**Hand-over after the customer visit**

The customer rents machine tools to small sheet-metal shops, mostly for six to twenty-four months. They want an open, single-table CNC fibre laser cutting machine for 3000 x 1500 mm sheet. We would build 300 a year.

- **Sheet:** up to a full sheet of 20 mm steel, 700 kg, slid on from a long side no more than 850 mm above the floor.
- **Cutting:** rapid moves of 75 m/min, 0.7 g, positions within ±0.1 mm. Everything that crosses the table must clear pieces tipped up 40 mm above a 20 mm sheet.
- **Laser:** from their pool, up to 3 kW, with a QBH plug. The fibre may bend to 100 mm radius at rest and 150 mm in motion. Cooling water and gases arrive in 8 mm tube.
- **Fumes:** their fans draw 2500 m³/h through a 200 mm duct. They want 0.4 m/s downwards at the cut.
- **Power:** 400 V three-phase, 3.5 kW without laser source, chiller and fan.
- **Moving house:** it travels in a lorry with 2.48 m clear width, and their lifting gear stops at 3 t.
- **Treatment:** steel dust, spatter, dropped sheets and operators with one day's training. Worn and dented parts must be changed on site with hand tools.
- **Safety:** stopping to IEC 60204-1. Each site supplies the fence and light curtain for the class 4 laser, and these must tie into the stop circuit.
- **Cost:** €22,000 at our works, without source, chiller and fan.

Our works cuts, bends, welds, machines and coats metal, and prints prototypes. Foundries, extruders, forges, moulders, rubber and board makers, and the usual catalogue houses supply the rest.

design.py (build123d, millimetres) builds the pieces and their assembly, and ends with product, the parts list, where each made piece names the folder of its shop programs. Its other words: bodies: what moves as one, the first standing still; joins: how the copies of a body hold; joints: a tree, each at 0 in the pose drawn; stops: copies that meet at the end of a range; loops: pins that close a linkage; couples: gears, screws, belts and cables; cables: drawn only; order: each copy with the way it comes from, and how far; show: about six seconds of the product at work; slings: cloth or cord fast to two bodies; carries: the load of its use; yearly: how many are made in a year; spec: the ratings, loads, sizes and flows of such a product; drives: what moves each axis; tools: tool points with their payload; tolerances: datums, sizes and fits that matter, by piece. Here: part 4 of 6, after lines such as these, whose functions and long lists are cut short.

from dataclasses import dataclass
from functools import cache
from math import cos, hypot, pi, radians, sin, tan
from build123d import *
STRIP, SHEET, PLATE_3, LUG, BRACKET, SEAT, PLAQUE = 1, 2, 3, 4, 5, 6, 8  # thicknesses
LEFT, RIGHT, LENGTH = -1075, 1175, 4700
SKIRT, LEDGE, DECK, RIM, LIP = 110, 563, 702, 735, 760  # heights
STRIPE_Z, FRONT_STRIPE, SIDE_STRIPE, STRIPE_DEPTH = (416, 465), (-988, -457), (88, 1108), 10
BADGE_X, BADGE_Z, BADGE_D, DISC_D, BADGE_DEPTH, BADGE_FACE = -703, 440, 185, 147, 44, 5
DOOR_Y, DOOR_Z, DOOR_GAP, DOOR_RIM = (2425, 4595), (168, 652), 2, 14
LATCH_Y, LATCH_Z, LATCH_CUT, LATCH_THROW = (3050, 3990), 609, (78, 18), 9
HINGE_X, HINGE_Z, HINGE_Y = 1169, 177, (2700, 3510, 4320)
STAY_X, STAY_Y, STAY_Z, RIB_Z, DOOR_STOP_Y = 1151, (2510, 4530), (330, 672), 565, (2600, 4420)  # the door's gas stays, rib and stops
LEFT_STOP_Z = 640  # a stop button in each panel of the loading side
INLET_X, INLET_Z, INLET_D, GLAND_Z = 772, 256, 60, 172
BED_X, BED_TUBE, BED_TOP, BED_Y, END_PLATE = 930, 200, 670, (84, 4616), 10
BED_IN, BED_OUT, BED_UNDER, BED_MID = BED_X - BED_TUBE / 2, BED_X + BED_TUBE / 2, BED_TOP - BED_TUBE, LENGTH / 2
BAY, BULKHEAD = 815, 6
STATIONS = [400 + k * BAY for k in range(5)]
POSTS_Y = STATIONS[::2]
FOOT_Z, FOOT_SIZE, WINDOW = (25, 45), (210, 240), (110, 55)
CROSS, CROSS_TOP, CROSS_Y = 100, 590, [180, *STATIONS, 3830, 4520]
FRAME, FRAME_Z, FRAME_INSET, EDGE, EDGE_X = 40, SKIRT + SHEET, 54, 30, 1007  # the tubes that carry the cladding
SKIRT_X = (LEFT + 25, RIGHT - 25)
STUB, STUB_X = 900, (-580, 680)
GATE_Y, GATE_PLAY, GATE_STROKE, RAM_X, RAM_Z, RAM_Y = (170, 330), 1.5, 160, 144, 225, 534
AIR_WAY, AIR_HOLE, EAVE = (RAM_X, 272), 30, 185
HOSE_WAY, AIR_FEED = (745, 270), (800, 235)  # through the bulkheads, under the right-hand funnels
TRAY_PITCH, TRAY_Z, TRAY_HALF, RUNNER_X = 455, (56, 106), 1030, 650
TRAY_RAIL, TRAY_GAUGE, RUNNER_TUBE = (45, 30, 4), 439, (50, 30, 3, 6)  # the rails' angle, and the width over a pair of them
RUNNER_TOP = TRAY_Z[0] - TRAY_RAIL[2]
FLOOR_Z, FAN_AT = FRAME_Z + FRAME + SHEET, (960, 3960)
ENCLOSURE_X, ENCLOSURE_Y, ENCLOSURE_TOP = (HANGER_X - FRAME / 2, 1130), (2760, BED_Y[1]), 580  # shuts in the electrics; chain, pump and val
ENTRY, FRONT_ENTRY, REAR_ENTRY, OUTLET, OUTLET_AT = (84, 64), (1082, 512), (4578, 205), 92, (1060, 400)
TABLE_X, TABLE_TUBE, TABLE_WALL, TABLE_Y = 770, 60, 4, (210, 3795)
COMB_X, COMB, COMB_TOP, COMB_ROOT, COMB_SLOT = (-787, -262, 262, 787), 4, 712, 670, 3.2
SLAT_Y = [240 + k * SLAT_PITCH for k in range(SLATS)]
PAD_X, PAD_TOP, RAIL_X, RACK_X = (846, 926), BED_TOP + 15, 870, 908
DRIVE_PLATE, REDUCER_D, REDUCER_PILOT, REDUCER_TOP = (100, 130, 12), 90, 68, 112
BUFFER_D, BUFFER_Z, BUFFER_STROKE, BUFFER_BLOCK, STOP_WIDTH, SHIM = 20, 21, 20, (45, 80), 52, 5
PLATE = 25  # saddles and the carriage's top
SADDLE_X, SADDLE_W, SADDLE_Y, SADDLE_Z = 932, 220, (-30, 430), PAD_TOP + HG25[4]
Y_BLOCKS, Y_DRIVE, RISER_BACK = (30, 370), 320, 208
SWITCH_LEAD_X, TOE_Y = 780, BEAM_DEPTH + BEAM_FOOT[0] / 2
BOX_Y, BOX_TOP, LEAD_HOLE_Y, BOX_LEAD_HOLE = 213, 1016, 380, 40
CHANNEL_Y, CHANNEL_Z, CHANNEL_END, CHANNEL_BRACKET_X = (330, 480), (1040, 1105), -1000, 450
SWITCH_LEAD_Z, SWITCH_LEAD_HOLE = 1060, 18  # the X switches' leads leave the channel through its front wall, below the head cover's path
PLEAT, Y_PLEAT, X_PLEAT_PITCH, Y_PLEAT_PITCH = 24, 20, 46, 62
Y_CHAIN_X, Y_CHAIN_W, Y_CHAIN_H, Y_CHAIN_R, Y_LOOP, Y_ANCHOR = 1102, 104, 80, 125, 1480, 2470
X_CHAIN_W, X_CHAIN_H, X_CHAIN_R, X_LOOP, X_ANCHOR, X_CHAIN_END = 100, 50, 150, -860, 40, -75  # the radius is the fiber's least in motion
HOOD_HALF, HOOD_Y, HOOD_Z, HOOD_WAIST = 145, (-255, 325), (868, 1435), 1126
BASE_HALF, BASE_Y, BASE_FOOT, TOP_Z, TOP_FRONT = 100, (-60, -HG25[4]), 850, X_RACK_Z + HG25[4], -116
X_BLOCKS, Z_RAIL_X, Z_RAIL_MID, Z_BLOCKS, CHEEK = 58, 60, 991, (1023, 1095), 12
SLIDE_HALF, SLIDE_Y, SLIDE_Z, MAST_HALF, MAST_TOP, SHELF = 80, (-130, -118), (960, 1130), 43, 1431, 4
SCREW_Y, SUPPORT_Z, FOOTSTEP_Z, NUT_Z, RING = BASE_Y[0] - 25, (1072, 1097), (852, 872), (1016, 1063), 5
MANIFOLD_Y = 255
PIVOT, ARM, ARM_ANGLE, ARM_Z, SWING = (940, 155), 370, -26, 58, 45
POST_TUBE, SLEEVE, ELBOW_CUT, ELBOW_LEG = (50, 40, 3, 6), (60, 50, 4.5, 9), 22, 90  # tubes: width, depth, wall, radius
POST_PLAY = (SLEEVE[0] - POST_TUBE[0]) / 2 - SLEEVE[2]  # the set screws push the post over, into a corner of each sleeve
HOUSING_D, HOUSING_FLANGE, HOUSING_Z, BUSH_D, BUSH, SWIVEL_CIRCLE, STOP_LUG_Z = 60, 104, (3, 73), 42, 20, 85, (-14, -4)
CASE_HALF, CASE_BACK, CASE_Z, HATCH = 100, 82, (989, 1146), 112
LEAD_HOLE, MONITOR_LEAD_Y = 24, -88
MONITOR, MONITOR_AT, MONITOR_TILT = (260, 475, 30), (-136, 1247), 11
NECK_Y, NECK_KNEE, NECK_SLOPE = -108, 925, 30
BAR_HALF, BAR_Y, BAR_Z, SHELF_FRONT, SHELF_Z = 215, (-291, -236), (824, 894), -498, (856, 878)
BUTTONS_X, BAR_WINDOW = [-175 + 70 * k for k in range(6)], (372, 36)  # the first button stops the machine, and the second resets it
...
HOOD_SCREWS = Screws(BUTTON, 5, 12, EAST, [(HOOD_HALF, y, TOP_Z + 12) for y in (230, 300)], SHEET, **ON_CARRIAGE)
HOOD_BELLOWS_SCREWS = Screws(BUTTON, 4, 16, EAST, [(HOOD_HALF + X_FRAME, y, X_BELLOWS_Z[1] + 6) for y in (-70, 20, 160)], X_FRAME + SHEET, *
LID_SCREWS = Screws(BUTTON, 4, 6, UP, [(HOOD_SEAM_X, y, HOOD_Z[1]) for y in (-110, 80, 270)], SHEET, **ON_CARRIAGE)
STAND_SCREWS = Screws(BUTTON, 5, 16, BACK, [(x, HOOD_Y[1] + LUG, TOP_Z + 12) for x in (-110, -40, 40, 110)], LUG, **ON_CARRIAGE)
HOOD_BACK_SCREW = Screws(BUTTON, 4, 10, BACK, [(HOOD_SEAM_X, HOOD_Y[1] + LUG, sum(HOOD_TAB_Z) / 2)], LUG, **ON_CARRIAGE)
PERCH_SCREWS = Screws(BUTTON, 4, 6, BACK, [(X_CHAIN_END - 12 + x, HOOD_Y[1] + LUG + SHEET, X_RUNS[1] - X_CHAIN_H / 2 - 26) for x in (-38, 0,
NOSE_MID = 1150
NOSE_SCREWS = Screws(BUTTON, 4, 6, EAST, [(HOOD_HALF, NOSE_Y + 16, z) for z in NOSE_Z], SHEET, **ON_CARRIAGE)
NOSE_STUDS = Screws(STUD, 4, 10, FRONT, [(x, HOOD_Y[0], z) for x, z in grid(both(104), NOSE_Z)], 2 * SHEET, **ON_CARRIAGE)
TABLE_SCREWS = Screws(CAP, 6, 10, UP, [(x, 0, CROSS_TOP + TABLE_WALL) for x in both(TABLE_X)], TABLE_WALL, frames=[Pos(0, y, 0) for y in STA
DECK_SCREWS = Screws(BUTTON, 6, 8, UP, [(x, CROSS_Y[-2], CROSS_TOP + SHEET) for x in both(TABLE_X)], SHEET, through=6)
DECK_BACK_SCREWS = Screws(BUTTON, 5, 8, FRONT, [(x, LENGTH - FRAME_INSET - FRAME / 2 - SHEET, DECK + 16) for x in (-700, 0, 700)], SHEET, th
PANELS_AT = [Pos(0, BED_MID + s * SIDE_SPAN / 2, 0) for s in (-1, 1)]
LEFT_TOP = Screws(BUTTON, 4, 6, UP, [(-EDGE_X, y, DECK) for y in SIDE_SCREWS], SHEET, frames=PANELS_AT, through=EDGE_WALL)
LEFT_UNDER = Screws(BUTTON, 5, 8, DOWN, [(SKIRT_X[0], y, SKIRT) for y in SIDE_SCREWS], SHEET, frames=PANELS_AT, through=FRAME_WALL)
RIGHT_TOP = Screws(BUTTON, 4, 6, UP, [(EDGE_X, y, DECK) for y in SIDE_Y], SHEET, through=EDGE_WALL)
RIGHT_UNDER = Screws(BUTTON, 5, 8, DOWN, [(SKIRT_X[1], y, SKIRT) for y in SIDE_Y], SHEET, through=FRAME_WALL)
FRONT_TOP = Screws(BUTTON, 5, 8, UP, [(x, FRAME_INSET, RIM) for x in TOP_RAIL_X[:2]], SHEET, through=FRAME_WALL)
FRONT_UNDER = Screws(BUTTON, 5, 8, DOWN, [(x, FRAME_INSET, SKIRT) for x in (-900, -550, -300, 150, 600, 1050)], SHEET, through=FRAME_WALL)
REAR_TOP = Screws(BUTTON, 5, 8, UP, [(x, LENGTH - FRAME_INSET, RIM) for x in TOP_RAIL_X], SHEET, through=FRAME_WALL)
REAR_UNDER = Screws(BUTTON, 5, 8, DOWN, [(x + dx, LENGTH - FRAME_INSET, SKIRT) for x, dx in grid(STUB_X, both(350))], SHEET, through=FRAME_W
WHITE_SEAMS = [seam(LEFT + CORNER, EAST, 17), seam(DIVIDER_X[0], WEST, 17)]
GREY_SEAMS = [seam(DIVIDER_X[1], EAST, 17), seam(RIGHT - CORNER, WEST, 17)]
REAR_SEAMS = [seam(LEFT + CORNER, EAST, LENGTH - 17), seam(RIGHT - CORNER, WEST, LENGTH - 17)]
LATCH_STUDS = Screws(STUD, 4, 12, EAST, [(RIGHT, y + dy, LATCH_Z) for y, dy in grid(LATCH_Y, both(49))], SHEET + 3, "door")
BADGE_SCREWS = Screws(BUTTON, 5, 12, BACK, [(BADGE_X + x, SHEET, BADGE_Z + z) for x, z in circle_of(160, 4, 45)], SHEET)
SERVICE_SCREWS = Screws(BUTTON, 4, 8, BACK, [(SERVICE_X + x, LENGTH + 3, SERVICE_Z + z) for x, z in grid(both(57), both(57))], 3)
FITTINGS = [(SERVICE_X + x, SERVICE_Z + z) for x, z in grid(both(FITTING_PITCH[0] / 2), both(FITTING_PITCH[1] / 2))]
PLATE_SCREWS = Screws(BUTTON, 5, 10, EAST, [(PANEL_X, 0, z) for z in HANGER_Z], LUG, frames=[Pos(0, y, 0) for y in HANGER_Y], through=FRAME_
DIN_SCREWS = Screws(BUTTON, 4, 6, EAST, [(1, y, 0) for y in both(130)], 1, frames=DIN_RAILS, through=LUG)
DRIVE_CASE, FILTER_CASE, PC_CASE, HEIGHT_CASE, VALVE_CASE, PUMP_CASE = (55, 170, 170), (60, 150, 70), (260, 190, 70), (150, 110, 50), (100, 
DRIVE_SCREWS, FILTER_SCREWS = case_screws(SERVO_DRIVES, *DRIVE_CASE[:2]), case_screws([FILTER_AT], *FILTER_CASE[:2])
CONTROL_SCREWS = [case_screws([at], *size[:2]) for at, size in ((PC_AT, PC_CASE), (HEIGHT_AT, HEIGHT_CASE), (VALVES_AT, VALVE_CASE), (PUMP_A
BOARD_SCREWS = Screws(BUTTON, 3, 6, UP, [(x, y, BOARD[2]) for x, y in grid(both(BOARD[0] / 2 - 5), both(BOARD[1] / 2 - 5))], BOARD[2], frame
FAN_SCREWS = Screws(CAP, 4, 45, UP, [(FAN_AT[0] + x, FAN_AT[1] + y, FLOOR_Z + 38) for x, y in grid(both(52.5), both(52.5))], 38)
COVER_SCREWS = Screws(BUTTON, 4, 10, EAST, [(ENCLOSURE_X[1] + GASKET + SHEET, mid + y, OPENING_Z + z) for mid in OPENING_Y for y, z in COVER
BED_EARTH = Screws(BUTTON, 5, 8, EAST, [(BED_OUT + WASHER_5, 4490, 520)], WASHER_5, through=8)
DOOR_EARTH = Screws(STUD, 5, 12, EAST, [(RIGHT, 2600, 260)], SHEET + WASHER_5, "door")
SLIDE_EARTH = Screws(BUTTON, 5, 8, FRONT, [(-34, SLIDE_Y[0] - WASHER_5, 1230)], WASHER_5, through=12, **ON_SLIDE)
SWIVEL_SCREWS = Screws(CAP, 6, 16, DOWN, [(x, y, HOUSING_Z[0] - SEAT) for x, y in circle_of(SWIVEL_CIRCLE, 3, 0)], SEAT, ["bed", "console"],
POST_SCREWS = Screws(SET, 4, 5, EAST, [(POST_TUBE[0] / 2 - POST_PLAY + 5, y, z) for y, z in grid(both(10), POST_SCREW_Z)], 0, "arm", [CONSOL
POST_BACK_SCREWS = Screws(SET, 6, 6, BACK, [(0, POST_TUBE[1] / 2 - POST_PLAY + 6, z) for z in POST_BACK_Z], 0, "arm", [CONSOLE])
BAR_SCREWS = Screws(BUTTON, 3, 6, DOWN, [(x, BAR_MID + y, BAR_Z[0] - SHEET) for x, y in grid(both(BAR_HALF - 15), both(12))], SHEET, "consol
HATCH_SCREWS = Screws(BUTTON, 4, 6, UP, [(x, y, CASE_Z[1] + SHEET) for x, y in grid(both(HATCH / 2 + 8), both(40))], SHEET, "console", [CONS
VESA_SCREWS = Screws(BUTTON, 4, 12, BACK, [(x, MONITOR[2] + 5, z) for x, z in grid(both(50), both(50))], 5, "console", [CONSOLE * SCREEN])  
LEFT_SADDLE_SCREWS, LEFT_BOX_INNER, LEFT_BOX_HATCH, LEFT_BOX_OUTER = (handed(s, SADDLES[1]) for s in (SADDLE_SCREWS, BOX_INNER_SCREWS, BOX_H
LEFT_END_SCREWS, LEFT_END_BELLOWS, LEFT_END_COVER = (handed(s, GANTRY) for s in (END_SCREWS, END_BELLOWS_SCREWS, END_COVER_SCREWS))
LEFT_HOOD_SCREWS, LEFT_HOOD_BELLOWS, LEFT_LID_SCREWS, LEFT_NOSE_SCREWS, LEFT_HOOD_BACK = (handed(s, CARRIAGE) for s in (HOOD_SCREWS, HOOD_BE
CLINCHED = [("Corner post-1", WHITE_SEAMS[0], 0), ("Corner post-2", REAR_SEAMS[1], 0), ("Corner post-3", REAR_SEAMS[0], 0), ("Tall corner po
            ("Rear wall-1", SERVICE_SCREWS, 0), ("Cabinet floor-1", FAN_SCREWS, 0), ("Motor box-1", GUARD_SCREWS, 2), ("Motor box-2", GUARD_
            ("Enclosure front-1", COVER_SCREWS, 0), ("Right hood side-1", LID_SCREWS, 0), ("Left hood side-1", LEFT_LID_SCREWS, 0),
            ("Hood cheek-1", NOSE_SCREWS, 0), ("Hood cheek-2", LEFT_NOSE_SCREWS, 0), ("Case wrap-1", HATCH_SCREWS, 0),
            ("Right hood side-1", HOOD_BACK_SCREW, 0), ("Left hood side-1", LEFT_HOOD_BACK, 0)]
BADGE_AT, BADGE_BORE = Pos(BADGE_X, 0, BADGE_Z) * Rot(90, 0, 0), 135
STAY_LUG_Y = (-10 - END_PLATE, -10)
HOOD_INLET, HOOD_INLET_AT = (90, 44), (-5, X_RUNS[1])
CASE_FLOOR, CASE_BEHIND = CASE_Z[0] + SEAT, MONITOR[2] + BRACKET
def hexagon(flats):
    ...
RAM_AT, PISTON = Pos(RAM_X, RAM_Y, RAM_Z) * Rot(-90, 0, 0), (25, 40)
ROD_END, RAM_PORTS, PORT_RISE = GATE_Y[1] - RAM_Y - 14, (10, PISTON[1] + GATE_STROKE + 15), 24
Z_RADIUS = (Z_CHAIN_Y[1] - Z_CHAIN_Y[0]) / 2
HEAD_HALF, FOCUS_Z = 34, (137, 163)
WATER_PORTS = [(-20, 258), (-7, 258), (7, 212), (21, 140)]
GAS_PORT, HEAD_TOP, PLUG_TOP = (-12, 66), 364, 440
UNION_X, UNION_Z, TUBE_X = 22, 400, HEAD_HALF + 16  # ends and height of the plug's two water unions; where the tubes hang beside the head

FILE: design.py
@cache
def make_focus_carrier():
    with BuildPart() as carrier:
        turned(square((15, 21.96), FOCUS_Z))
    return carrier.part


@cache
def make_head_glass():
    with BuildPart() as glass:
        rod("Z", (0, 5), 30)
    return glass.part


@cache
def make_nozzle():
    with BuildPart() as nozzle:
        turned([(0.75, 0), (2.5, 0), (14, 8), (14, 10), (4, 10)])
    return nozzle.part


@cache
def make_fiber_socket():
    with BuildPart() as socket:  # QBH
        turned([(8, 336), (17.5, 336), (17.5, 350), (14, HEAD_TOP), (8, HEAD_TOP)])
    return socket.part


@cache
def make_fiber_plug():
    with BuildPart() as plug:
        turned([(0, 315), (8, 315), (8, HEAD_TOP), (10, HEAD_TOP), (10, PLUG_TOP - 20), (6, PLUG_TOP), (0, PLUG_TOP)])
        rod("X", both(UNION_X), 12, (0, UNION_Z))  # QBH cooling water: in by an 8 tube, out by a 6 tube
    return plug.part


@cache
def make_push_elbow():
    with BuildPart() as elbow:
        rod("X", (0, 20), 10)
        rod("Z", (-6, 26), 12, (16, 0))
    return elbow.part


@cache
def make_height_amplifier():
    with BuildPart() as case:
        prism("Y", (SLIDE_Y[0] - 18, SLIDE_Y[0]), square((-75, -45), (1066, 1126), 3))
        clear(AMPLIFIER_SCREWS)
    return case.part


MANIFOLD_TOP = TOP_Z + PLATE + 30


@cache
def make_gas_manifold():
    with BuildPart() as manifold:
        block(both(80), about(MANIFOLD_Y, 50), (TOP_Z + PLATE, MANIFOLD_TOP))
        for x in (10, 45):
            rod("Z", (MANIFOLD_TOP, MANIFOLD_TOP + 34), 30, (x, MANIFOLD_Y))  # selector solenoids
        block((-60, -12), about(MANIFOLD_Y, 48), (MANIFOLD_TOP, MANIFOLD_TOP + 80))  # proportional valve
        clear(MANIFOLD_SCREWS)
    return manifold.part


# ---------------------------------------------------------------- bought parts: electrics, fittings and console


@cache
def make_case(size, sockets):
    """A unit on a mounting plate: width, height, depth, and how many sockets stand on its face."""
    w, h, d = size
    with BuildPart() as case:
        prism("X", (0, d), square(both(w / 2), both(h / 2), 3))
        block((0, 3), both(w / 2), both(h / 2 + 12))
        for z in row(h, h / sockets, 5)[:sockets]:
            block((d, d + 10), both(min(w / 2 - 10, 20)), about(z, min(h / sockets - 10, 22)))
        clear(case_screws([], w, h))
    return case.part


@cache
def make_servo_drive():
    w, h, d = DRIVE_CASE
    with BuildPart() as drive:
        add(make_case(DRIVE_CASE, 5))
        for y in (-20, -12):
            block((8, d - 40), about(y, 4), both(h / 2), CUT)  # heat sink
    return drive.part


@cache
def make_oil_pump():
    w, h, d = PUMP_CASE
    with BuildPart() as pump:
        block((0, 3), both(w / 2), both(h / 2 + 12))
        block((0, d), both(w / 2), (20, h / 2))
        rod("Z", (-h / 2, 20), w - 10, (d / 2, 0))  # tank
        clear(case_screws([], w, h))
    return pump.part


@cache
def make_din_rail():
    with BuildPart() as rail:  # IEC 60715, 35 x 7.5
        prism("Y", both(150), [(7.5, -17.5), (7.5, -12.5), (1, -12.5), (1, 12.5), (7.5, 12.5), (7.5, 17.5), (6.5, 17.5), (6.5, 13.5), (0, 13.5), (0, -13.5), (6.5, -13.5), (6.5, -17.5)])
        clear(DIN_SCREWS)
    return rail.part


BREAKER, CONTACTOR, SUPPLY, RELAY, BRAKE_RELAY, TERMINALS = (54, 85, 72), (45, 80, 88), (63, 125, 113), (45, 100, 112), (16, 60, 64), (126, 56, 46)

@cache
def make_din_unit(size, poles):
    """Clips on a 35 rail; each pole has a terminal above and below."""
    w, h, d = size
    with BuildPart() as unit:
        block((4, 0.7 * d), both(w / 2), both(h / 2))
        block((4, d), both(w / 2), both(h / 4))
        prism("Y", both(w / 2), [(4, -16.9), (6.5, -16.9), (6.5, -17.5), (7.5, -17.5), (7.5, 17.5), (6.5, 17.5), (6.5, 16.9), (4, 16.9)], CUT)
        with Locations(*[(0.7 * d, (k - (poles - 1) / 2) * w / poles, z) for k, z in grid(range(poles), both(3 * h / 8))]):
            Box(8, w / poles / 2, h / 10, mode=CUT)
    return unit.part


@cache
def make_cabinet_fan():
    with BuildPart() as fan:
        prism("Z", (0, 38), square(both(60), both(60), 5))
        rod("Z", (0, 38), 114, mode=CUT)
        rod("Z", (2, 34), 50)
        with Locations(*[Rot(0, 0, 360 / 7 * k) * Pos(39, 0, 20) * Rot(40, 0, 0) for k in range(7)]):
            Box(32, 26, 2)
        block(both(58), both(3), (0, 3))
        clear(FAN_SCREWS, place=Pos(*FAN_AT, FLOOR_Z))
    return fan.part


@cache
def make_bulkhead_fitting():
    with BuildPart() as fitting:
        rod("Z", (-22, 20), 14)
        prism("Z", (0, 7), hexagon(17))
        rod("Z", (-22, 20), 8, mode=CUT)
    return fitting.part


@cache
def make_mains_gland():
    with BuildPart() as gland:
        turned([(8, -10), (12.5, -10), (12.5, 0), (15, 0), (15, 22), (11, 28), (8, 28)])
        prism("Z", (0, 5), hexagon(31))
        rod("Z", (0, 5), 16, mode=CUT)
    return gland.part


@cache
def make_grommet(hole, wall):
    r = hole / 2
    with BuildPart() as grommet:
        turned([(r - 3, -wall - 2), (r + 0.7, -wall - 1), (r + 0.7, -wall), (r, -wall), (r, 0), (r + 3, 0), (r + 3, 2), (r - 3, 2)])
    return grommet.part


@cache
def make_oblong_grommet(size, wall):
    with BuildPart() as grommet:
        for span, by, mode in (((-wall - 2, -wall), 0.7, Mode.ADD), ((-wall, 0), 0, Mode.ADD), ((0, 2), 3, Mode.ADD), ((-wall - 2, 2), -2, CUT)):
            prism("Z", span, square(both(size[0] / 2 + by), both(size[1] / 2 + by), 10 + by), mode)
    return grommet.part


@cache
def make_outlet_filter():
    with BuildPart() as grille:
        add(make_oblong_grommet((OUTLET, OUTLET), SHEET))
        for y in row(OUTLET, 10, 10):
            block(both(OUTLET / 2), about(y, 3), (0, 2))
    return grille.part


@cache
def make_tray_handle():
    """On the tray's left end, flush with the cladding."""
    with BuildPart() as handle:
        with BuildLine() as bow:
            FilletPolyline((0, -80), (-45, -80), (-45, 80), (0, 80), radius=15)
        with BuildSketch(Plane((0, -80, 0), z_dir=WEST)):
            Circle(5)
        sweep(path=bow.line)
    return handle.part


STAY_SPAN, STAY_PISTON = STAY_Z[1] - STAY_Z[0], (25, 40)
STAY_STROKE = hypot(HINGE_X + STAY_Z[0] - HINGE_Z - STAY_X, STAY_Z[1] - HINGE_Z - HINGE_X + STAY_X) - STAY_SPAN  # until the door lies level


def stay_eye(z):
    rod("Y", both(4), 14, (0, z))
    rod("Y", both(4), 6.1, (0, z), CUT)


@cache
def make_door_stay():
    """The barrel. Two stays of 160 N balance the door within 6 N m all the way down, and their friction holds the rest."""
    end = STAY_PISTON[1] + STAY_STROKE
    with BuildPart() as barrel:
        turned([(0, 5), (3, 5), (3, 15), (7.5, 15), (7.5, end + 40), (3.04, end + 40), (3.04, end), (6.5, end), (6.5, STAY_PISTON[0] - 3), (0, STAY_PISTON[0] - 3)])
        stay_eye(0)
    return barrel.part


@cache
def make_stay_rod():
    with BuildPart() as piston:
        turned([(0, STAY_PISTON[0]), (6.46, STAY_PISTON[0]), (6.46, STAY_PISTON[1]), (3, STAY_PISTON[1]), (3, STAY_SPAN - 5), (0, STAY_SPAN - 5)])
        stay_eye(STAY_SPAN)
    return piston.part


@cache
def make_stay_pin():
    with BuildPart() as pin:
        rod("Y", (STAY_LUG_Y[0], 4.1), 6)
        prism("Y", (STAY_LUG_Y[1], -4.1), hexagon(10))
        rod("Y", (4.1, 6), 10)
    return pin.part


@cache
def make_hinge_base():
    with BuildPart() as base:
        prism("Y", both(40), [(0, 2), (-13, 2), (-13, -21), (4, -21), (4, -11), (2, -11), (2, -19), (-11, -19), (-11, -1), (0, -1)])
        rod("Y", both(40), 7)
        block((-4, 4), both(20), both(4), CUT)
        rod("Y", both(40), 4)
    return base.part


@cache
def make_hinge_leaf():
    with BuildPart() as leaf:
        rod("Y", both(19.9), 7)
        block((1, 4), both(19.9), (0, 30))
        rod("Y", both(20), 4.04, mode=CUT)
    return leaf.part


BOLT_X, BOLT_Z, BOLT_BEVEL = (RIGHT - 16.8, RIGHT - 7.3), (LATCH_Z + 7, DOOR_Z[1] + 7), 8.5  # the bevel is 45 degrees


@cache
def make_latch():
    inside = RIGHT - SHEET
    with BuildPart() as latch:
        block((BOLT_X[0] - 2.5, inside), both(42), (LATCH_Z - 13, LATCH_Z + 31))
        block((inside - 3, inside), both(57), about(LATCH_Z, 20))
        block((inside, RIGHT + 0.5), both(LATCH_CUT[0] / 2 - 0.2), about(LATCH_Z, LATCH_CUT[1] - 0.4))
        block((RIGHT - 1, RIGHT + 0.5), both(0.5), about(LATCH_Z, LATCH_CUT[1]), CUT)
        block((BOLT_X[0] - 0.05, BOLT_X[1] + 0.05), both(12.05), (BOLT_Z[0] - LATCH_THROW, LATCH_Z + 31), CUT)
        clear(LATCH_STUDS, place=Pos(0, LATCH_Y[0], 0))
    return latch.part


@cache
def make_latch_bolt():
    with BuildPart() as bolt:
        prism("Y", both(12), [(BOLT_X[0], BOLT_Z[0]), (BOLT_X[1], BOLT_Z[0]), (BOLT_X[1], BOLT_Z[1]), (BOLT_X[0] + BOLT_BEVEL, BOLT_Z[1]), (BOLT_X[0], BOLT_Z[1] - BOLT_BEVEL)])
    return bolt.part


SCREEN_SIZE, PANE_ROOM = (MONITOR[0] - 40, MONITOR[1] - 52), 1.5


@cache
def make_monitor():
    w, h, _ = MONITOR
    with BuildPart() as bezel:
        prism("Y", (0, 18), square(both(w / 2), both(h / 2), 16))
        block(both(SCREEN_SIZE[0] / 2 + PANE_ROOM), (0, 4), both(SCREEN_SIZE[1] / 2 + PANE_ROOM), CUT)
    return bezel.part


@cache
def make_monitor_tape():
    with BuildPart() as tape:  # the pane's soft bed
        block(both(SCREEN_SIZE[0] / 2), (3, 4), both(SCREEN_SIZE[1] / 2))
        block(both(SCREEN_SIZE[0] / 2 - 8), (3, 4), both(SCREEN_SIZE[1] / 2 - 8), CUT)
    return tape.part


@cache
def make_monitor_glass():
    with BuildPart() as glass:
        block(both(SCREEN_SIZE[0] / 2), (1, 3), both(SCREEN_SIZE[1] / 2))
    return glass.part


@cache
def make_monitor_back():
    w, h, d = MONITOR
    with BuildPart() as back:
        prism("Y", (18, d), square(both(w / 2 - 4), both(h / 2 - 8), 16))
        tap(VESA_SCREWS, pilot=False)
    return back.part


@cache
def make_push_button():
    with BuildPart() as button:
        turned([(0, -38), (9, -38), (9, -16), (11, -16), (11, 0), (13, 0), (12, 1.5), (9.5, 1.5), (9.5, 1), (0, 1)])
    return button.part


@cache
def make_stop_button():
    with BuildPart() as button:
        turned([(0, -42), (10, -42), (10, -16), (11, -16), (11, 0), (15, 0), (15, 8), (9, 8), (9, 14), (19, 14), (19, 24, 6), (0, 26)])
    return button.part


# ---------------------------------------------------------------- where each copy stands, and the body that it moves with

HOME = [Location()]
ON_GANTRY, ON_CAR, ON_CONSOLE = [GANTRY], [CARRIAGE], [CONSOLE]
AT_HEAD, AT_SCREW, AT_SCREEN = [CARRIAGE * HEAD], [CARRIAGE * Pos(0, SCREW_Y, 0)], [CONSOLE * SCREEN]
Z_MOTOR_AT = AT_SCREW[0] * Pos(0, 0, TOP_Z + PLATE)
HALF_TURN = Rot(0, 0, 180)
FEET = [Pos(s * BED_X, y, 0) * Rot(0, 0, 90 - 90 * s) for s in (1, -1) for y in POSTS_Y]
CORNERS = [Pos(LEFT, 0, 0), Pos(RIGHT, LENGTH, 0) * HALF_TURN, Pos(LEFT, LENGTH, SKIRT + RIM) * Rot(180, 0, 0)]
CORNER_TOPS = [Pos(x, y, z) * Rot(0, 0, a) for x, y, z, a in ((LEFT, 0, RIM, 0), (RIGHT, LENGTH, RIM, 180), (LEFT, LENGTH, RIM, 270), (RIGHT, 0, LIP, 90))]
RAMS = [bay * RAM_AT for bay in BAYS]
HINGES = [Pos(HINGE_X, y, HINGE_Z) for y in HINGE_Y]
LATCHES = [Pos(0, y, 0) for y in LATCH_Y]
NECK_AT = CONSOLE * Pos(0, NECK_Y, NECK_KNEE)
LEFT_STOPS = [at * Pos(LEFT, 0, LEFT_STOP_Z) * Rot(0, -90, 0) for at in PANELS_AT]


def nuts_on(*sets, behind=0):
    return [at * seat * Pos(0, 0, -screws.grip - (behind or screws.through)) * Rot(180, 0, 0) for screws in sets for at in screws.frames for seat in screws.seats()]


def washers_on(*sets, under_head=0):
    """Under the heads of screws, or else under the nuts of studs."""
    return [at * seat * Pos(0, 0, -(under_head or screws.grip)) for screws in sets for at in screws.frames for seat in screws.seats()]


def clinch_nuts(screws, k):
    return nuts_on(screws, behind=SHEET)[k * len(screws.spots):(k + 1) * len(screws.spots)]


def on_wall(x, z, y=LENGTH):
    return Pos(x, y, z) * Rot(-90, 0, 0)


LAYOUT = {
    # Bellows and chains
    "Pleated bellows front": ("gantry", [Pos(s * SADDLE_X, sum(Y_BELLOWS_SPANS[0]) / 2, 0) * Rot(0, 0, 90 - 90 * s) for s in (1, -1)]),
    "Pleated bellows rear": ("gantry", [Pos(s * SADDLE_X, sum(Y_BELLOWS_SPANS[1]) / 2, 0) * Rot(0, 0, 90 - 90 * s) for s in (1, -1)]),
    "Pleated bellows right": ("carriage", ON_GANTRY),
    "Pleated bellows left": ("carriage", ON_GANTRY),
    "Enclosed cable chain Y": ("bed", HOME),
    "Enclosed cable chain X": ("gantry", ON_GANTRY),
    "Enclosed cable chain Z": ("carriage", ON_CAR),
    # Bed
    "Side beam": ("bed", SIDES),
    "Post": ("bed", FEET),
    "Foot plate": ("bed", FEET),
    "Cross tube": ("bed", [Pos(0, y, 0) for y in CROSS_Y]),
    "Tie": ("bed", [Pos(s * (BED_IN + CROSS / 2), y, 0) for s in (1, -1) for y in STATIONS[1::2]]),
    "Bed end plate": ("bed", [Pos(s * SADDLE_X, y, 0) * Rot(0, 0, a) for s in (1, -1) for y, a in zip(BED_Y, (0, 180))]),
    "Rail pad": ("bed", SIDES),
    "Short rail pad": ("bed", SIDES),
    "Post bulkhead": ("bed", [Pos(0, y, 0) for y in POSTS_Y]),
    "Bulkhead": ("bed", [Pos(0, y, 0) for y in STATIONS[1::2]]),
    "Edge tube": ("bed", SIDES),
    "Skirt rail": ("bed", [Pos(x, BED_MID, 0) for x in SKIRT_X]),
    "Front skirt rail": ("bed", HOME),
    "Rear skirt rail": ("bed", [Pos(x, LENGTH - FRAME_INSET, 0) for x in STUB_X]),
    "Top rail": ("bed", SIDES),
    "Outrigger": ("bed", [Pos(0, y, 0) for y in POSTS_Y]),
    "Hanger": ("bed", PLATE_SCREWS.frames),
    "Cabinet floor": ("bed", HOME),
    "Enclosure back": ("bed", HOME),
    "Entry back": ("bed", HOME),
    "Enclosure end": ("bed", [Pos(0, ENCLOSURE_Y[0], 0)]),
    "Outlet end": ("bed", [Pos(0, ENCLOSURE_Y[1] - SHEET, 0)]),
    "Enclosure front": ("bed", HOME),
    "Chain anchor": ("bed", HOME),
    "Console bracket": ("bed", HOME),
    "Duct": ("bed", BAYS),
    "Duct roof": ("bed", BAYS),
    "Duct blank": ("bed", BAYS[:1]),
    "Exhaust pipe": ("bed", HOME),
    "Gate runner": ("bed", BAYS),
    "Cylinder bracket": ("bed", BAYS),
    "Funnel": ("bed", [bay * Pos(0, BAY / 2, 0) * Rot(0, 0, a) for bay in BAYS for a in (0, 180)]),
    "Chute": ("bed", [Pos(x, STATIONS[k], 0) * Rot(0, 0, a) for k, a in ((0, 0), (2, 180), (2, 0), (4, 180)) for x in both(333)]),
    "Tray runner": ("bed", [Pos(x, 0, 0) for x in both(RUNNER_X)]),
    "Tray rail": ("bed", [at * Rot(0, 0, a) * Pos(0, -TRAY_GAUGE / 2, RUNNER_TOP) for at in TRAYS for a in (0, 180)]),
    "Tray stop": ("bed", [at * Pos(0, y, 0) for at in TRAYS for y in both(188)]),
    "Gate": (GATES, BAYS),
    "Scrap tray": (TRAY_BODIES, TRAYS),
    "Tray handle": (TRAY_BODIES, [at * Pos(-TRAY_HALF, 0, 85) for at in TRAYS]),
    "Levelling foot": ("bed", FEET),
    "Foot nut": ("bed", [at * Pos(0, 0, FOOT_Z[1]) for at in FEET]),
    "Air cylinder": ("bed", RAMS),
    "Piston rod": (GATES, RAMS),
    "Cylinder nut": ("bed", [at * Pos(0, 0, -12) for at in RAMS]),
    "Rod nut": (GATES * 2, [at * Pos(0, 0, GATE_Y[1] - RAM_Y + z) for z in (0, -SHEET - 5) for at in RAMS]),
    # Table
    "Table side": ("bed", [Pos(x, 0, 0) for x in both(TABLE_X)]),
    "Table cross": ("bed", TABLE_SCREWS.frames),
    "Comb": ("bed", [Pos(x, 0, 0) for x in COMB_X[::3]]),
    "Inner comb": ("bed", [Pos(x, 0, 0) for x in COMB_X[1:3]]),
    "Slat": ("bed", [Pos(0, y, 0) for y in SLAT_Y]),
    # Cladding
    "Corner post": ("bed", CORNERS),
    "Tall corner post": ("bed", [Pos(RIGHT, 0, 0)]),
    "Corner cap": ("bed", CORNER_TOPS),
    "Ledge end": ("bed", HOME),
    "White panel": ("bed", HOME),
    "Grey panel": ("bed", HOME),
    "Front cap": ("bed", HOME),
    "Front stripe": ("bed", [Pos(sum(FRONT_STRIPE) / 2, SHEET, 0)]),
    "Side stripe": ("bed", [Pos(RIGHT - SHEET, sum(SIDE_STRIPE) / 2, 0) * Rot(0, 0, 90)]),
    "Side panel": ("bed", HOME),
    "Side wall": ("bed", HOME),
    "Cabinet side": ("bed", HOME),
    "Chain guide": ("bed", HOME),
    "Left panel": ("bed", PANELS_AT),
    "Rear wall": ("bed", HOME),
    "Service plate": ("bed", HOME),
    "Rear deck": ("bed", HOME),
    "Divider": ("bed", HOME),
    "Divider cap": ("bed", HOME),
    "Latch keeper": ("bed", LATCHES),
    "Door": ("door", HOME),
    "Door rib": ("door", HOME),
    "Door stop": ("bed", [Pos(0, y, 0) for y in DOOR_STOP_Y]),
    "Stay lug": (["door"] * 2 + ["bed"] * 2, STAY_EYES),
    "Stay pin": (["door"] * 2 + ["bed"] * 2, STAY_EYES),
    "Door stay": (STAY_BODIES, STAY_EYES[:2]),
    "Stay rod": (STAY_RODS, STAY_EYES[:2]),
    "Badge drum": ("bed", [BADGE_AT]),
    "Badge ring": ("bed", [BADGE_AT * Pos(0, 0, BADGE_DEPTH)]),
    "Badge disc": ("bed", [BADGE_AT * Pos(0, 0, BADGE_DEPTH)]),
    "Hinge base": ("bed", HINGES),
    "Hinge leaf": ("door", HINGES),
    "Latch": ("door", LATCHES),
    "Latch bolt": (["front latch", "rear latch"], LATCHES),
    "Nut M4": (["carriage"] * 6 + ["door"] * 4 + ["slide"] * 2 + ["gantry"] * 8, nuts_on(NOSE_STUDS, LATCH_STUDS, Z_CHAIN_HEAD, END_BELLOWS_SCREWS, LEFT_END_BELLOWS)),
    "Nut M5": (["gantry"] * 2 + ["carriage"] * 2 + ["door"], nuts_on(Y_CHAIN_HEAD, X_CHAIN_HEAD, DOOR_EARTH)),
    "Earth lug": (["bed", "slide", "door"], washers_on(BED_EARTH, SLIDE_EARTH, under_head=WASHER_5) + washers_on(DOOR_EARTH)),
    "Bulkhead fitting": ("bed", [on_wall(x, z, LENGTH + 3) for x, z in FITTINGS]),
    "Fitting nut": ("bed", [on_wall(x, z, LENGTH - 4) for x, z in FITTINGS]),
    "Mains gland": ("bed", [on_wall(INLET_X, GLAND_Z)]),
    "Gland nut": ("bed", [on_wall(INLET_X, GLAND_Z, LENGTH - SHEET - 5)]),
    "Fiber grommet": ("bed", [on_wall(INLET_X, INLET_Z)]),
    "Air grommet": ("bed", [on_wall(*at, y + BULKHEAD / 2) for at, ys in ((AIR_WAY, STATIONS[1:]), (AIR_FEED, STATIONS[3:])) for y in ys]),
    "Hose grommet": ("bed", [on_wall(*HOSE_WAY, y + BULKHEAD / 2) for y in STATIONS[3:]]),
    "Clinch nut": ([screws.body for _, screws, _ in CLINCHED for _ in screws.spots], [at for _, screws, k in CLINCHED for at in clinch_nuts(screws, k)]),
    # Electrics
    "Cable entry": ("bed", [Pos(FRONT_ENTRY[0], ENCLOSURE_Y[0], FRONT_ENTRY[1]) * Rot(90, 0, 0), Pos(ENCLOSURE_X[0] - SHEET, *REAR_ENTRY) * Rot(0, -90, 0)]),
    "Outlet filter": ("bed", [on_wall(*OUTLET_AT, ENCLOSURE_Y[1])]),
    "Cover gasket": ("bed", COVERS),
    "Enclosure cover": ("bed", COVERS),
    "Pump plate": ("bed", HOME),
    "Control plate": ("bed", HOME),
    "Power plate": ("bed", HOME),
    "Interface board": ("bed", [BOARD_AT]),
    "Standoff": ("bed", [BOARD_AT * Pos(x, y, -10) for x, y, _ in BOARD_SCREWS.spots]),
    "Servo drive": ("bed", SERVO_DRIVES),
    "Line filter": ("bed", [FILTER_AT]),
    "Control computer": ("bed", [PC_AT]),
    "Height controller": ("bed", [HEIGHT_AT]),
    "Valve island": ("bed", [VALVES_AT]),
    "Oil pump": ("bed", [PUMP_AT]),
    "Mounting rail": ("bed", DIN_RAILS),
    "Main breaker": ("bed", [DIN_RAILS[0] * Pos(0, 101, 0)]),
    "Contactor": ("bed", [DIN_RAILS[0] * Pos(0, y, 0) for y in (-122, -75)]),
    "Safety relay": ("bed", [DIN_RAILS[0] * Pos(0, -28, 0)]),
    "Power supply": ("bed", [DIN_RAILS[0] * Pos(0, 34, 0)]),
    "Terminal row": ("bed", [DIN_RAILS[1] * Pos(0, y, 0) for y in (-80, 50)]),
    "Brake relay": ("bed", [DIN_RAILS[1] * Pos(0, 128, 0)]),
    "Cabinet fan": ("bed", [Pos(*FAN_AT, FLOOR_Z)]),
    # Guides and rack drives
    "Y rail": ("bed", Y_RAIL_SCREWS.frames),
    "X rail": ("gantry", X_RAIL_SCREWS.frames),
    "Z rail": ("carriage", Z_RAIL_SCREWS.frames),
    "Guide block": (["gantry"] * 4 + ["carriage"] * 4, [GANTRY * Pos(s * RAIL_X, y, PAD_TOP) for s in (1, -1) for y in Y_BLOCKS] + [CARRIAGE * Pos(x, 0, 0) * at for at in X_RAILS for x in both(X_BLOCKS)]),
    "Z block": ("slide", [CARRIAGE * at * Pos(0, z - Z_RAIL_MID, 0) for at in Z_RAILS for z in Z_BLOCKS]),
    "Y rack": ("bed", Y_RACK_SCREWS.frames),
    "X rack": ("gantry", X_RACK_SCREWS.frames),
    "Pinion": (PINIONS, DRIVES),
    "Reducer": (DRIVE_BODIES, DRIVES),
    "Reducer output": (PINIONS, DRIVES),
    "Reducer input": (ROTORS, DRIVES),
    "Servo motor": (DRIVE_BODIES, [at * Pos(0, 0, REDUCER_TOP) for at in DRIVES]),
    "Servo rotor": (ROTORS, [at * Pos(0, 0, REDUCER_TOP) for at in DRIVES]),
    "Drive plate": (DRIVE_BODIES, DRIVES),
    "Pinion washer": (PINIONS, DRIVES),
    "Stop bracket": (STOP_BODIES, STOPS),
    "Stop shim": ("bed", STOPS[:4]),
    "Buffer block": ("gantry", STOPS[4:]),
    "Heavy buffer block": ("bed", STOPS[:4]),
    "Striker": (STRIKER_BODIES, STRIKERS),
    "Washer M8": ([body for body in DRIVE_BODIES for _ in MESH_SCREWS.spots], washers_on(MESH_SCREWS, under_head=WASHER_8)),
    "Oil distributor": (DRIVE_BODIES, DISTRIBUTORS),
    "Buffer": ("gantry", STOPS[4:]),
    "Buffer nut": ("gantry", [at * on_wall(0, BUFFER_Z, BUFFER_BLOCK[1]) for at in STOPS[4:]]),
    "Heavy buffer": ("bed", STOPS[:4]),
    "Heavy buffer nut": ("bed", [at * on_wall(0, BUFFER_Z, BUFFER_BLOCK[1]) for at in STOPS[:4]]),
    "Limit switch": (SWITCH_SCREWS.body, SWITCH_SCREWS.frames),
    # Gantry
    "Right saddle": ("gantry", SADDLES[:1]),
    "Left saddle": ("gantry", SADDLES[1:]),
    "Riser": ("gantry", SADDLES),
    "Beam": ("gantry", ON_GANTRY),
    "Right end plate": ("gantry", ON_GANTRY),
    "Left end plate": ("gantry", ON_GANTRY),
    "Right end cover": ("gantry", ON_GANTRY),
    "Left end cover": ("gantry", ON_GANTRY),
    "Motor box": ("gantry", SADDLES),
    "Motor box side": ("gantry", [SADDLES[0], SADDLES[1] * Pos(-SADDLE_W - SHEET, 0, 0)]),
    "Motor hatch": ("gantry", [SADDLES[0] * Pos(-SADDLE_W - SHEET, 0, 0), SADDLES[1]]),
    "Right guard": ("gantry", GUARDS[::3]),
    "Left guard": ("gantry", GUARDS[1:3]),
    "Chain channel": ("gantry", ON_GANTRY),
    "Spout front": ("gantry", [GANTRY * Pos(0, CHANNEL_Y[0], 0)]),
    "Spout back": ("gantry", [GANTRY * Pos(0, CHANNEL_Y[1] - SHEET, 0)]),
    "Spout wrap": ("gantry", ON_GANTRY),
    "Spout bar": ("gantry", WRAP_SCREWS.frames),
    "Spout plate": ("gantry", ON_GANTRY),
    "Channel bracket": ("gantry", CHANNEL_SCREWS.frames),
    "Hatch bar": ("gantry", [SADDLES[0], SADDLES[1] * Pos(SADDLE_W - SEAT, 0, 0)]),
    "Lead grommet": ("gantry", [at * Pos(0, LEAD_HOLE_Y, z) for z in (BOX_TOP, CHANNEL_Z[0] + SHEET) for at in SADDLES]),
    "Channel grommet": ("gantry", [GANTRY * Pos(x, CHANNEL_Y[0], SWITCH_LEAD_Z) * Rot(90, 0, 0) for x in both(SWITCH_LEAD_X)]),
    # Carriage and Z unit
    "Carriage base": ("carriage", ON_CAR),
    "Carriage top": ("carriage", ON_CAR),
    "Carriage cheek": ("carriage", CHEEK_SCREWS.frames),
    "Slide": ("slide", ON_CAR),
    "Slide spacer": ("slide", [CARRIAGE * Pos(x, 0, 0) for x in both(Z_RAIL_X)]),
    "Nut bracket": ("slide", ON_CAR),
    "Chain shelf": ("slide", ON_CAR),
    "Z motor": ("carriage", [Z_MOTOR_AT]),
    "Z rotor": ("z screw", [Z_MOTOR_AT]),
    "Coupling": ("z screw", AT_SCREW),
    "Ball screw": ("z screw", AT_SCREW),
    "Ball nut": ("slide", ON_CAR),
    "Fixed support": ("carriage", ON_CAR),
    "Floating support": ("carriage", ON_CAR),
    "Support nut": ("z screw", [AT_SCREW[0] * Pos(0, 0, SUPPORT_Z[1])]),
    "Z buffer": ("carriage", [AT_SCREW[0] * Pos(0, 0, z) for z in (FOOTSTEP_Z[1], SUPPORT_Z[0] - RING)]),
    "Cutting head": ("slide", AT_HEAD),
    "Focus carrier": ("focus", AT_HEAD),
    "Head glass": (["slide", "focus", "slide", "slide"], [AT_HEAD[0] * Pos(0, 0, z) for z in (88, 147, 210, 232)]),
    "Ceramic ring": ("slide", [AT_HEAD[0] * Pos(0, 0, 10)]),
    "Nozzle": ("slide", AT_HEAD),
    "Fiber socket": ("slide", AT_HEAD),
    "Fiber plug": ("slide", AT_HEAD),
    "Push elbow": ("slide", [AT_HEAD[0] * Pos(HEAD_HALF, y, z) for y, z in WATER_PORTS + [GAS_PORT]]),
    "Height amplifier": ("slide", ON_CAR),
    "Gas manifold": ("carriage", ON_CAR),
    "Right hood side": ("carriage", ON_CAR),
    "Left hood side": ("carriage", ON_CAR),
    "Hood lid": ("carriage", [CARRIAGE, CARRIAGE * Pos(0, 0, 2 * HOOD_Z[1] - SHEET) * Rot(0, 180, 0)]),
    "Chain stand": ("carriage", ON_CAR),
    "Chain perch": ("carriage", ON_CAR),
    "Hood grommet": ("carriage", [CARRIAGE * on_wall(*HOOD_INLET_AT, HOOD_Y[1] + LUG)]),
    "Hood cheek": ("carriage", [CARRIAGE, CARRIAGE * Pos(0, 0, 2 * NOSE_MID) * Rot(0, 180, 0)]),
    "Hood front": ("carriage", ON_CAR),
    "Hood plaque": ("carriage", ON_CAR),
    # Console
    "Arm shoe": ("arm", [CONSOLE * Pos(-ARM, 0, ARM_Z)]),
    "Shoe cap": ("arm", [CONSOLE * Pos(-ARM, 0, ARM_Z)]),
    "Arm tube": ("arm", ON_CONSOLE),
    "Elbow foot": ("arm", [CONSOLE * Pos(-ELBOW_CUT, 0, ARM_Z) * Rot(0, -90, 0) * HALF_TURN]),
    "Elbow wedge": ("arm", [CONSOLE * Pos(-ELBOW_CUT / 2, 0, ARM_Z + ELBOW_CUT / 2) * Rot(0, 45, 0)]),
    "Elbow leg": ("arm", [CONSOLE * Pos(0, 0, ARM_Z + ELBOW_CUT)]),
    "Console post": ("arm", [CONSOLE * Pos(-POST_PLAY, -POST_PLAY, 0)]),
    "Top sleeve": ("arm", ON_CONSOLE),
    "Spindle": ("arm", SWIVELS),
    "Swivel housing": (["bed", "console"], SWIVELS),
    "Swivel bush": (["bed", "console"] * 2, [at * Pos(0, 0, HOUSING_Z[0]) for at in SWIVELS] + [at * Pos(0, 0, HOUSING_Z[1]) * Rot(180, 0, 0) for at in SWIVELS]),
    "Stop lug": ("arm", [at * Rot(0, 0, -30) for at in SWIVELS]),
    "Friction washer": ("arm", [at * Pos(0, 0, HOUSING_Z[1] + 3) for at in SWIVELS]),
    "Spindle nut": ("arm", [at * Pos(0, 0, HOUSING_Z[1] + 5) for at in SWIVELS]),
    "Case floor": ("console", ON_CONSOLE),
    "Case wrap": ("console", ON_CONSOLE),
    "Case side": ("console", [CONSOLE * Pos(x, 0, 0) for x in (CASE_HALF - PLATE_3, -CASE_HALF)]),
    "Case hatch": ("console", ON_CONSOLE),
    "Monitor plate": ("console", AT_SCREEN),
    "Neck": ("console", [NECK_AT * Rot(0, 0, 90)]),
    "Neck reach": ("console", [NECK_AT * Rot(NECK_SLOPE - 90, 0, 0) * Rot(0, 0, 90)]),
    "Button bar": ("console", ON_CONSOLE),
    "Bar cover": ("console", ON_CONSOLE),
    "Bar cap": ("console", [CONSOLE * Pos(x, 0, 0) for x in (-BAR_HALF, BAR_HALF - SHEET)]),
    "Keyboard tray": ("console", ON_CONSOLE),
    "Tray fence": ("console", ON_CONSOLE),
    "Monitor": ("console", AT_SCREEN),
    "Monitor tape": ("console", AT_SCREEN),
    "Monitor glass": ("console", AT_SCREEN),
    "Monitor back": ("console", AT_SCREEN),
    "Neck grommet": ("console", [CONSOLE * Pos(0, NECK_Y, CASE_FLOOR)]),
    "Monitor grommet": ("console", [CONSOLE * Pos(0, MONITOR_LEAD_Y, CASE_Z[1])]),
    "Push button": ("console", [CONSOLE * Pos(x, BAR_MID, BAR_Z[1]) for x in BUTTONS_X[1:]]),
    "Stop button": (["console", "bed", "bed"], [CONSOLE * Pos(BUTTONS_X[0], BAR_MID, BAR_Z[1]), *LEFT_STOPS]),
    "Button nut": ("bed", [at * Pos(0, 0, -SHEET - 4) for at in LEFT_STOPS]),
}
LAYOUT = {name: ([body] * len(places) if isinstance(body, str) else list(body), list(places)) for name, (body, places) in LAYOUT.items()}

SCREW_SETS = [Y_RAIL_SCREWS, X_RAIL_SCREWS, Z_RAIL_SCREWS, Y_RACK_SCREWS, X_RACK_SCREWS, Y_RACK_PINS, X_RACK_PINS, Y_STOP_SCREWS, X_STOP_SCREWS, SWITCH_SCREWS, STRIKER_SCREWS, REDUCER_SCREWS, MOTOR_SCREWS,
              MESH_SCREWS, PINION_SCREWS, SADDLE_SCREWS, LEFT_SADDLE_SCREWS, RISER_SCREWS, RISER_PINS, BEAM_SCREWS, BEAM_PINS, END_SCREWS, LEFT_END_SCREWS,
              END_BELLOWS_SCREWS, LEFT_END_BELLOWS, END_COVER_SCREWS, LEFT_END_COVER, BOX_INNER_SCREWS, LEFT_BOX_INNER, BOX_FRONT_SCREW, LEFT_BOX_OUTER, SPOUT_SCREWS, WRAP_SCREWS,
              BOX_HATCH_SCREWS, LEFT_BOX_HATCH, OIL_SCREWS, COVER_SCREWS, BED_EARTH, DOOR_EARTH, SLIDE_EARTH,
              GUARD_SCREWS, CHANNEL_SCREWS, Y_BELLOWS_SCREWS, Y_CHAIN_FOOT, Y_CHAIN_HEAD, X_CHAIN_FOOT, X_CHAIN_HEAD, Z_CHAIN_FOOT, Z_CHAIN_HEAD, BASE_SCREWS,
              TOP_SCREWS, CHEEK_SCREWS, CHEEK_TOP_SCREWS, SUPPORT_SCREWS, Z_MOTOR_SCREWS, SLIDE_SCREWS, NUT_SCREWS, BRACKET_SCREWS, HEAD_SCREWS, SHELF_SCREWS,
              AMPLIFIER_SCREWS, MANIFOLD_SCREWS, HOOD_SCREWS, LEFT_HOOD_SCREWS, HOOD_BELLOWS_SCREWS, LEFT_HOOD_BELLOWS, LID_SCREWS, LEFT_LID_SCREWS, STAND_SCREWS,
              PERCH_SCREWS, NOSE_SCREWS, LEFT_NOSE_SCREWS, NOSE_STUDS, TABLE_SCREWS, DECK_SCREWS, DECK_BACK_SCREWS, LEFT_TOP, LEFT_UNDER, RIGHT_TOP, RIGHT_UNDER,
              FRONT_TOP, FRONT_UNDER, REAR_TOP, REAR_UNDER, *WHITE_SEAMS, *GREY_SEAMS, *REAR_SEAMS, LATCH_STUDS, BADGE_SCREWS, SERVICE_SCREWS, PLATE_SCREWS,
              DIN_SCREWS, DRIVE_SCREWS, FILTER_SCREWS, *CONTROL_SCREWS, BOARD_SCREWS, FAN_SCREWS, SWIVEL_SCREWS, POST_SCREWS, POST_BACK_SCREWS, BAR_SCREWS, HATCH_SCREWS, VESA_SCREWS,
              HOOD_BACK_SCREW, LEFT_HOOD_BACK]
FASTENERS, SEATED = {screws.name: screws for screws in SCREW_SETS}, {}
for screws in SCREW_SETS:
    bodies, places = LAYOUT.setdefault(screws.name, ([], []))
    for k, frame in enumerate(screws.frames):
        SEATED[screws, k] = [f"{screws.name}-{len(places) + n + 1}" for n in range(len(screws.spots))]
        bodies += [screws.body if isinstance(screws.body, str) else screws.body[k]] * len(screws.spots)
        places += [frame * seat * (Rot(180, 0, 0) if screws.kind in (STUD, DOWEL) else Location()) for seat in screws.seats()]


def placed(name, piece):
    return [at * piece for at in LAYOUT[name][1]]


def copies(name, *numbers):
    return [f"{name}-{n}" for n in numbers or range(1, len(LAYOUT[name][1]) + 1)]


# ---------------------------------------------------------------- pieces

S235, DC01, ALU, GALVANISED = "mild steel S235", "steel DC01", "aluminium 6061-T6", "galvanised steel DX51D"
BLACK, DARK, GREY, PALE, WHITE, ORANGE = "#2b2a2c paint", "#7c7a80 paint", "#b4b3b7 paint", "#c4c3c8 paint", "#ecebf0 paint", "#e0601a paint"
BELLOWS, FABRIC, CHAIN = "pleated bellows of 0.25 flame-retardant coated fabric, with sliding stiffeners and end frames", ("fabric", "#3a383b fabric"), ("PA6", "#2e2d2f plastic")
Y_FOLDS, X_FOLDS = f"106 folds {Y_PLEAT} deep, 320 shut and 3600 open", f"40 folds {PLEAT} deep, 72 shut and 1680 open"  # the strokes ask 501 to 3571, and 97 to 1647
LINKS = "enclosed cable chain, self-supporting, with back stop, dividers and lids that unclip"
STAY = "gas traction spring 160 N with friction, 15 x 6, with eyes and M6 pins"
GUIDE_25, GUIDE_15 = "HG25 linear guide: HGR25 rail with HGH25CA ball blocks", "HG15 linear guide: HGR15 rail with HGH15CA ball blocks"
RACK_SET = "ground helical rack and pinion set, module 2, 30 teeth"
REDUCER = "planetary reducer 90, 7:1, 3 arcmin, keyed output and clamp input"
MOTOR_750 = "AC servo motor 750 W 230 V, 2.39 N m, 3000 rpm, 23-bit absolute encoder"
MOTOR_400 = "AC servo motor 400 W 230 V, 1.27 N m, 3000 rpm, 23-bit absolute encoder, 24 V spring brake"
BALL_SCREW = "SFU1610 ball screw with flanged two-circuit nut"
LASER_HEAD = "fiber laser cutting head 3 kW with focus motor 24 V 30 W, QBH fiber plug"
CYLINDER = "pneumatic cylinder ISO 6432, 25 x 160, 6 bar"
HINGE, LATCH, DISPLAY = "concealed weld-on hinge, 80 long", "flush slam latch with sprung 45 degree bolt and key lock", "19 inch touch monitor 24 V 25 W with toughened cover glass, VESA 100"
COATED_OVER = {studs.name: {"finish": paint} for studs, paint in ((LATCH_STUDS, PALE), (DOOR_EARTH, PALE), (NOSE_STUDS, DARK))}  # pressed in flush before the powder coat
STANDARDS = {CAP: "ISO4762 M", BUTTON: "ISO7380 M", SET: "ISO4026 M", STUD: "STUD M", DOWEL: "ISO2338 "}
# A screw that clamps less than its diameter stretches too little to stay tight. These sizes are bought with a nylon patch, which harms no plastic and holds again after a cover has been off.
PATCHED = {screws.name: " with nylon patch DIN 267-28" for screws in SCREW_SETS if screws.kind in (CAP, BUTTON) and screws.grip < screws.d}


def made(folder, material, finish, **more):
    return {"folder": folder, "material": material, "finish": finish, **more}


def bought(name, material, finish, grams, **more):
    return {"bought": name, "material": material, "finish": finish, "grams": grams, **more}


def thread(male, d, pitch, start, end):
    return [{"male": male, "d": d, "pitch": pitch, "from": [0, 0, start], "to": [0, 0, end]}]


PIECES = {
    # Bellows and chains
    "Pleated bellows front": bought(f"{BELLOWS}, 192 wide, {Y_FOLDS}, front", *FABRIC, 1100),
    "Pleated bellows rear": bought(f"{BELLOWS}, 192 wide, {Y_FOLDS}, rear", *FABRIC, 1100),
    "Pleated bellows right": bought(f"{BELLOWS}, for the beam, {X_FOLDS}, right", *FABRIC, 1800),
    "Pleated bellows left": bought(f"{BELLOWS}, for the beam, {X_FOLDS}, left", *FABRIC, 1800),
    "Enclosed cable chain Y": bought(f"{LINKS}, 80 x 104, R{Y_CHAIN_R}", *CHAIN, 4200, flexible=True, threads=Y_CHAIN_FOOT.threads()),
    "Enclosed cable chain X": bought(f"{LINKS}, 50 x 100, R{X_CHAIN_R}", *CHAIN, 2100, flexible=True, threads=X_CHAIN_FOOT.threads()),
    "Enclosed cable chain Z": bought(f"{LINKS}, 65 x 86, R{Z_RADIUS:g}", *CHAIN, 1100, flexible=True, threads=Z_CHAIN_FOOT.threads()),
    # Bed
    "Side beam": made("side_beam", S235, BLACK),
    "Post": made("post", S235, BLACK),
    "Foot plate": made("foot_plate", S235, BLACK),
    "Cross tube": made("cross_tube", S235, BLACK),
    "Tie": made("tie", S235, BLACK),
    "Bed end plate": made("bed_end_plate", S235, BLACK),
    "Rail pad": made("rail_pad", S235, BLACK),
    "Short rail pad": made("short_rail_pad", S235, BLACK),
    "Post bulkhead": made("post_bulkhead", S235, BLACK),
    "Bulkhead": made("bulkhead", S235, BLACK),
    "Edge tube": made("edge_tube", S235, BLACK),
    "Skirt rail": made("skirt_rail", S235, BLACK),
    "Front skirt rail": made("front_skirt_rail", S235, BLACK),
    "Rear skirt rail": made("rear_skirt_rail", S235, BLACK),
    "Top rail": made("top_rail", S235, BLACK),
    "Outrigger": made("outrigger", S235, BLACK),
    "Hanger": made("hanger", S235, BLACK),
    "Cabinet floor": made("cabinet_floor", S235, BLACK),
    "Enclosure back": made("enclosure_back", S235, BLACK),
    "Entry back": made("entry_back", S235, BLACK),
    "Enclosure end": made("enclosure_end", S235, BLACK),
    "Outlet end": made("outlet_end", S235, BLACK),
    "Enclosure front": made("enclosure_front", S235, BLACK),
    "Chain anchor": made("chain_anchor", S235, BLACK),
    "Console bracket": made("console_bracket", S235, BLACK),
    "Duct": made("duct", S235, BLACK),
    "Duct roof": made("duct_roof", S235, BLACK),
    "Duct blank": made("duct_blank", S235, BLACK),
    "Exhaust pipe": made("exhaust_pipe", S235, BLACK),
    "Gate runner": made("gate_runner", S235, BLACK),
    "Cylinder bracket": made("cylinder_bracket", S235, BLACK),
    "Funnel": made("funnel", S235, BLACK),
    "Chute": made("chute", S235, BLACK),
    "Tray runner": made("tray_runner", S235, BLACK),
    "Tray rail": made("tray_rail", S235, BLACK),
    "Tray stop": made("tray_stop", S235, BLACK),
    "Gate": made("gate", GALVANISED, "zinc steel"),
    "Scrap tray": made("scrap_tray", S235, DARK),
    "Tray handle": bought("weld-on bow handle, 10 round, 160 x 45", "steel", DARK, 145),
    "Levelling foot": bought("levelling foot M20, pad 100", "steel", "zinc steel", 900, threads=thread(True, 20, 2.5, 85, 22)),
    "Foot nut": {"bought": "ISO4032 M20"},
    "Air cylinder": bought(CYLINDER, "aluminium", "aluminium", 330, threads=thread(True, 22, 1.5, -22, 0)),
    "Piston rod": bought(CYLINDER, "stainless steel", "chrome", 150, threads=thread(True, 10, 1.25, ROD_END, ROD_END + 22)),
    "Cylinder nut": bought("thin nut M22 x 1.5", "steel", "zinc steel", 25, threads=thread(False, 22, 1.5, 0, 8)),
    "Rod nut": {"bought": "ISO4035 M10x1.25"},
    # Table
    "Table side": made("table_side", S235, BLACK),
    "Table cross": made("table_cross", S235, BLACK),
    "Comb": made("comb", S235, "blackened steel"),
    "Inner comb": made("inner_comb", S235, "blackened steel"),
    "Slat": made("slat", S235, "blackened steel"),
    # Cladding
    "Corner post": made("corner_post", DC01, WHITE),
    "Tall corner post": made("tall_corner_post", DC01, WHITE),
    "Corner cap": made("corner_cap", DC01, WHITE),
    "Ledge end": made("ledge_end", DC01, WHITE),
    "White panel": made("white_panel", DC01, WHITE),
    "Grey panel": made("grey_panel", DC01, GREY),
    "Front cap": made("front_cap", DC01, GREY),
    "Front stripe": made("front_stripe", DC01, ORANGE),
    "Side stripe": made("side_stripe", DC01, ORANGE),
    "Side panel": made("side_panel", DC01, PALE),
    "Side wall": made("side_wall", DC01, PALE),
    "Cabinet side": made("cabinet_side", DC01, PALE),
    "Chain guide": made("chain_guide", DC01, PALE),
    "Left panel": made("left_panel", DC01, PALE),
    "Rear wall": made("rear_wall", DC01, PALE),
    "Service plate": made("service_plate", DC01, PALE),
    "Rear deck": made("rear_deck", DC01, PALE),
    "Divider": made("divider", S235, WHITE),
    "Divider cap": made("divider_cap", S235, WHITE),
    "Latch keeper": made("latch_keeper", S235, PALE),
    "Door": made("door", DC01, PALE),
    "Door rib": made("door_rib", S235, PALE),
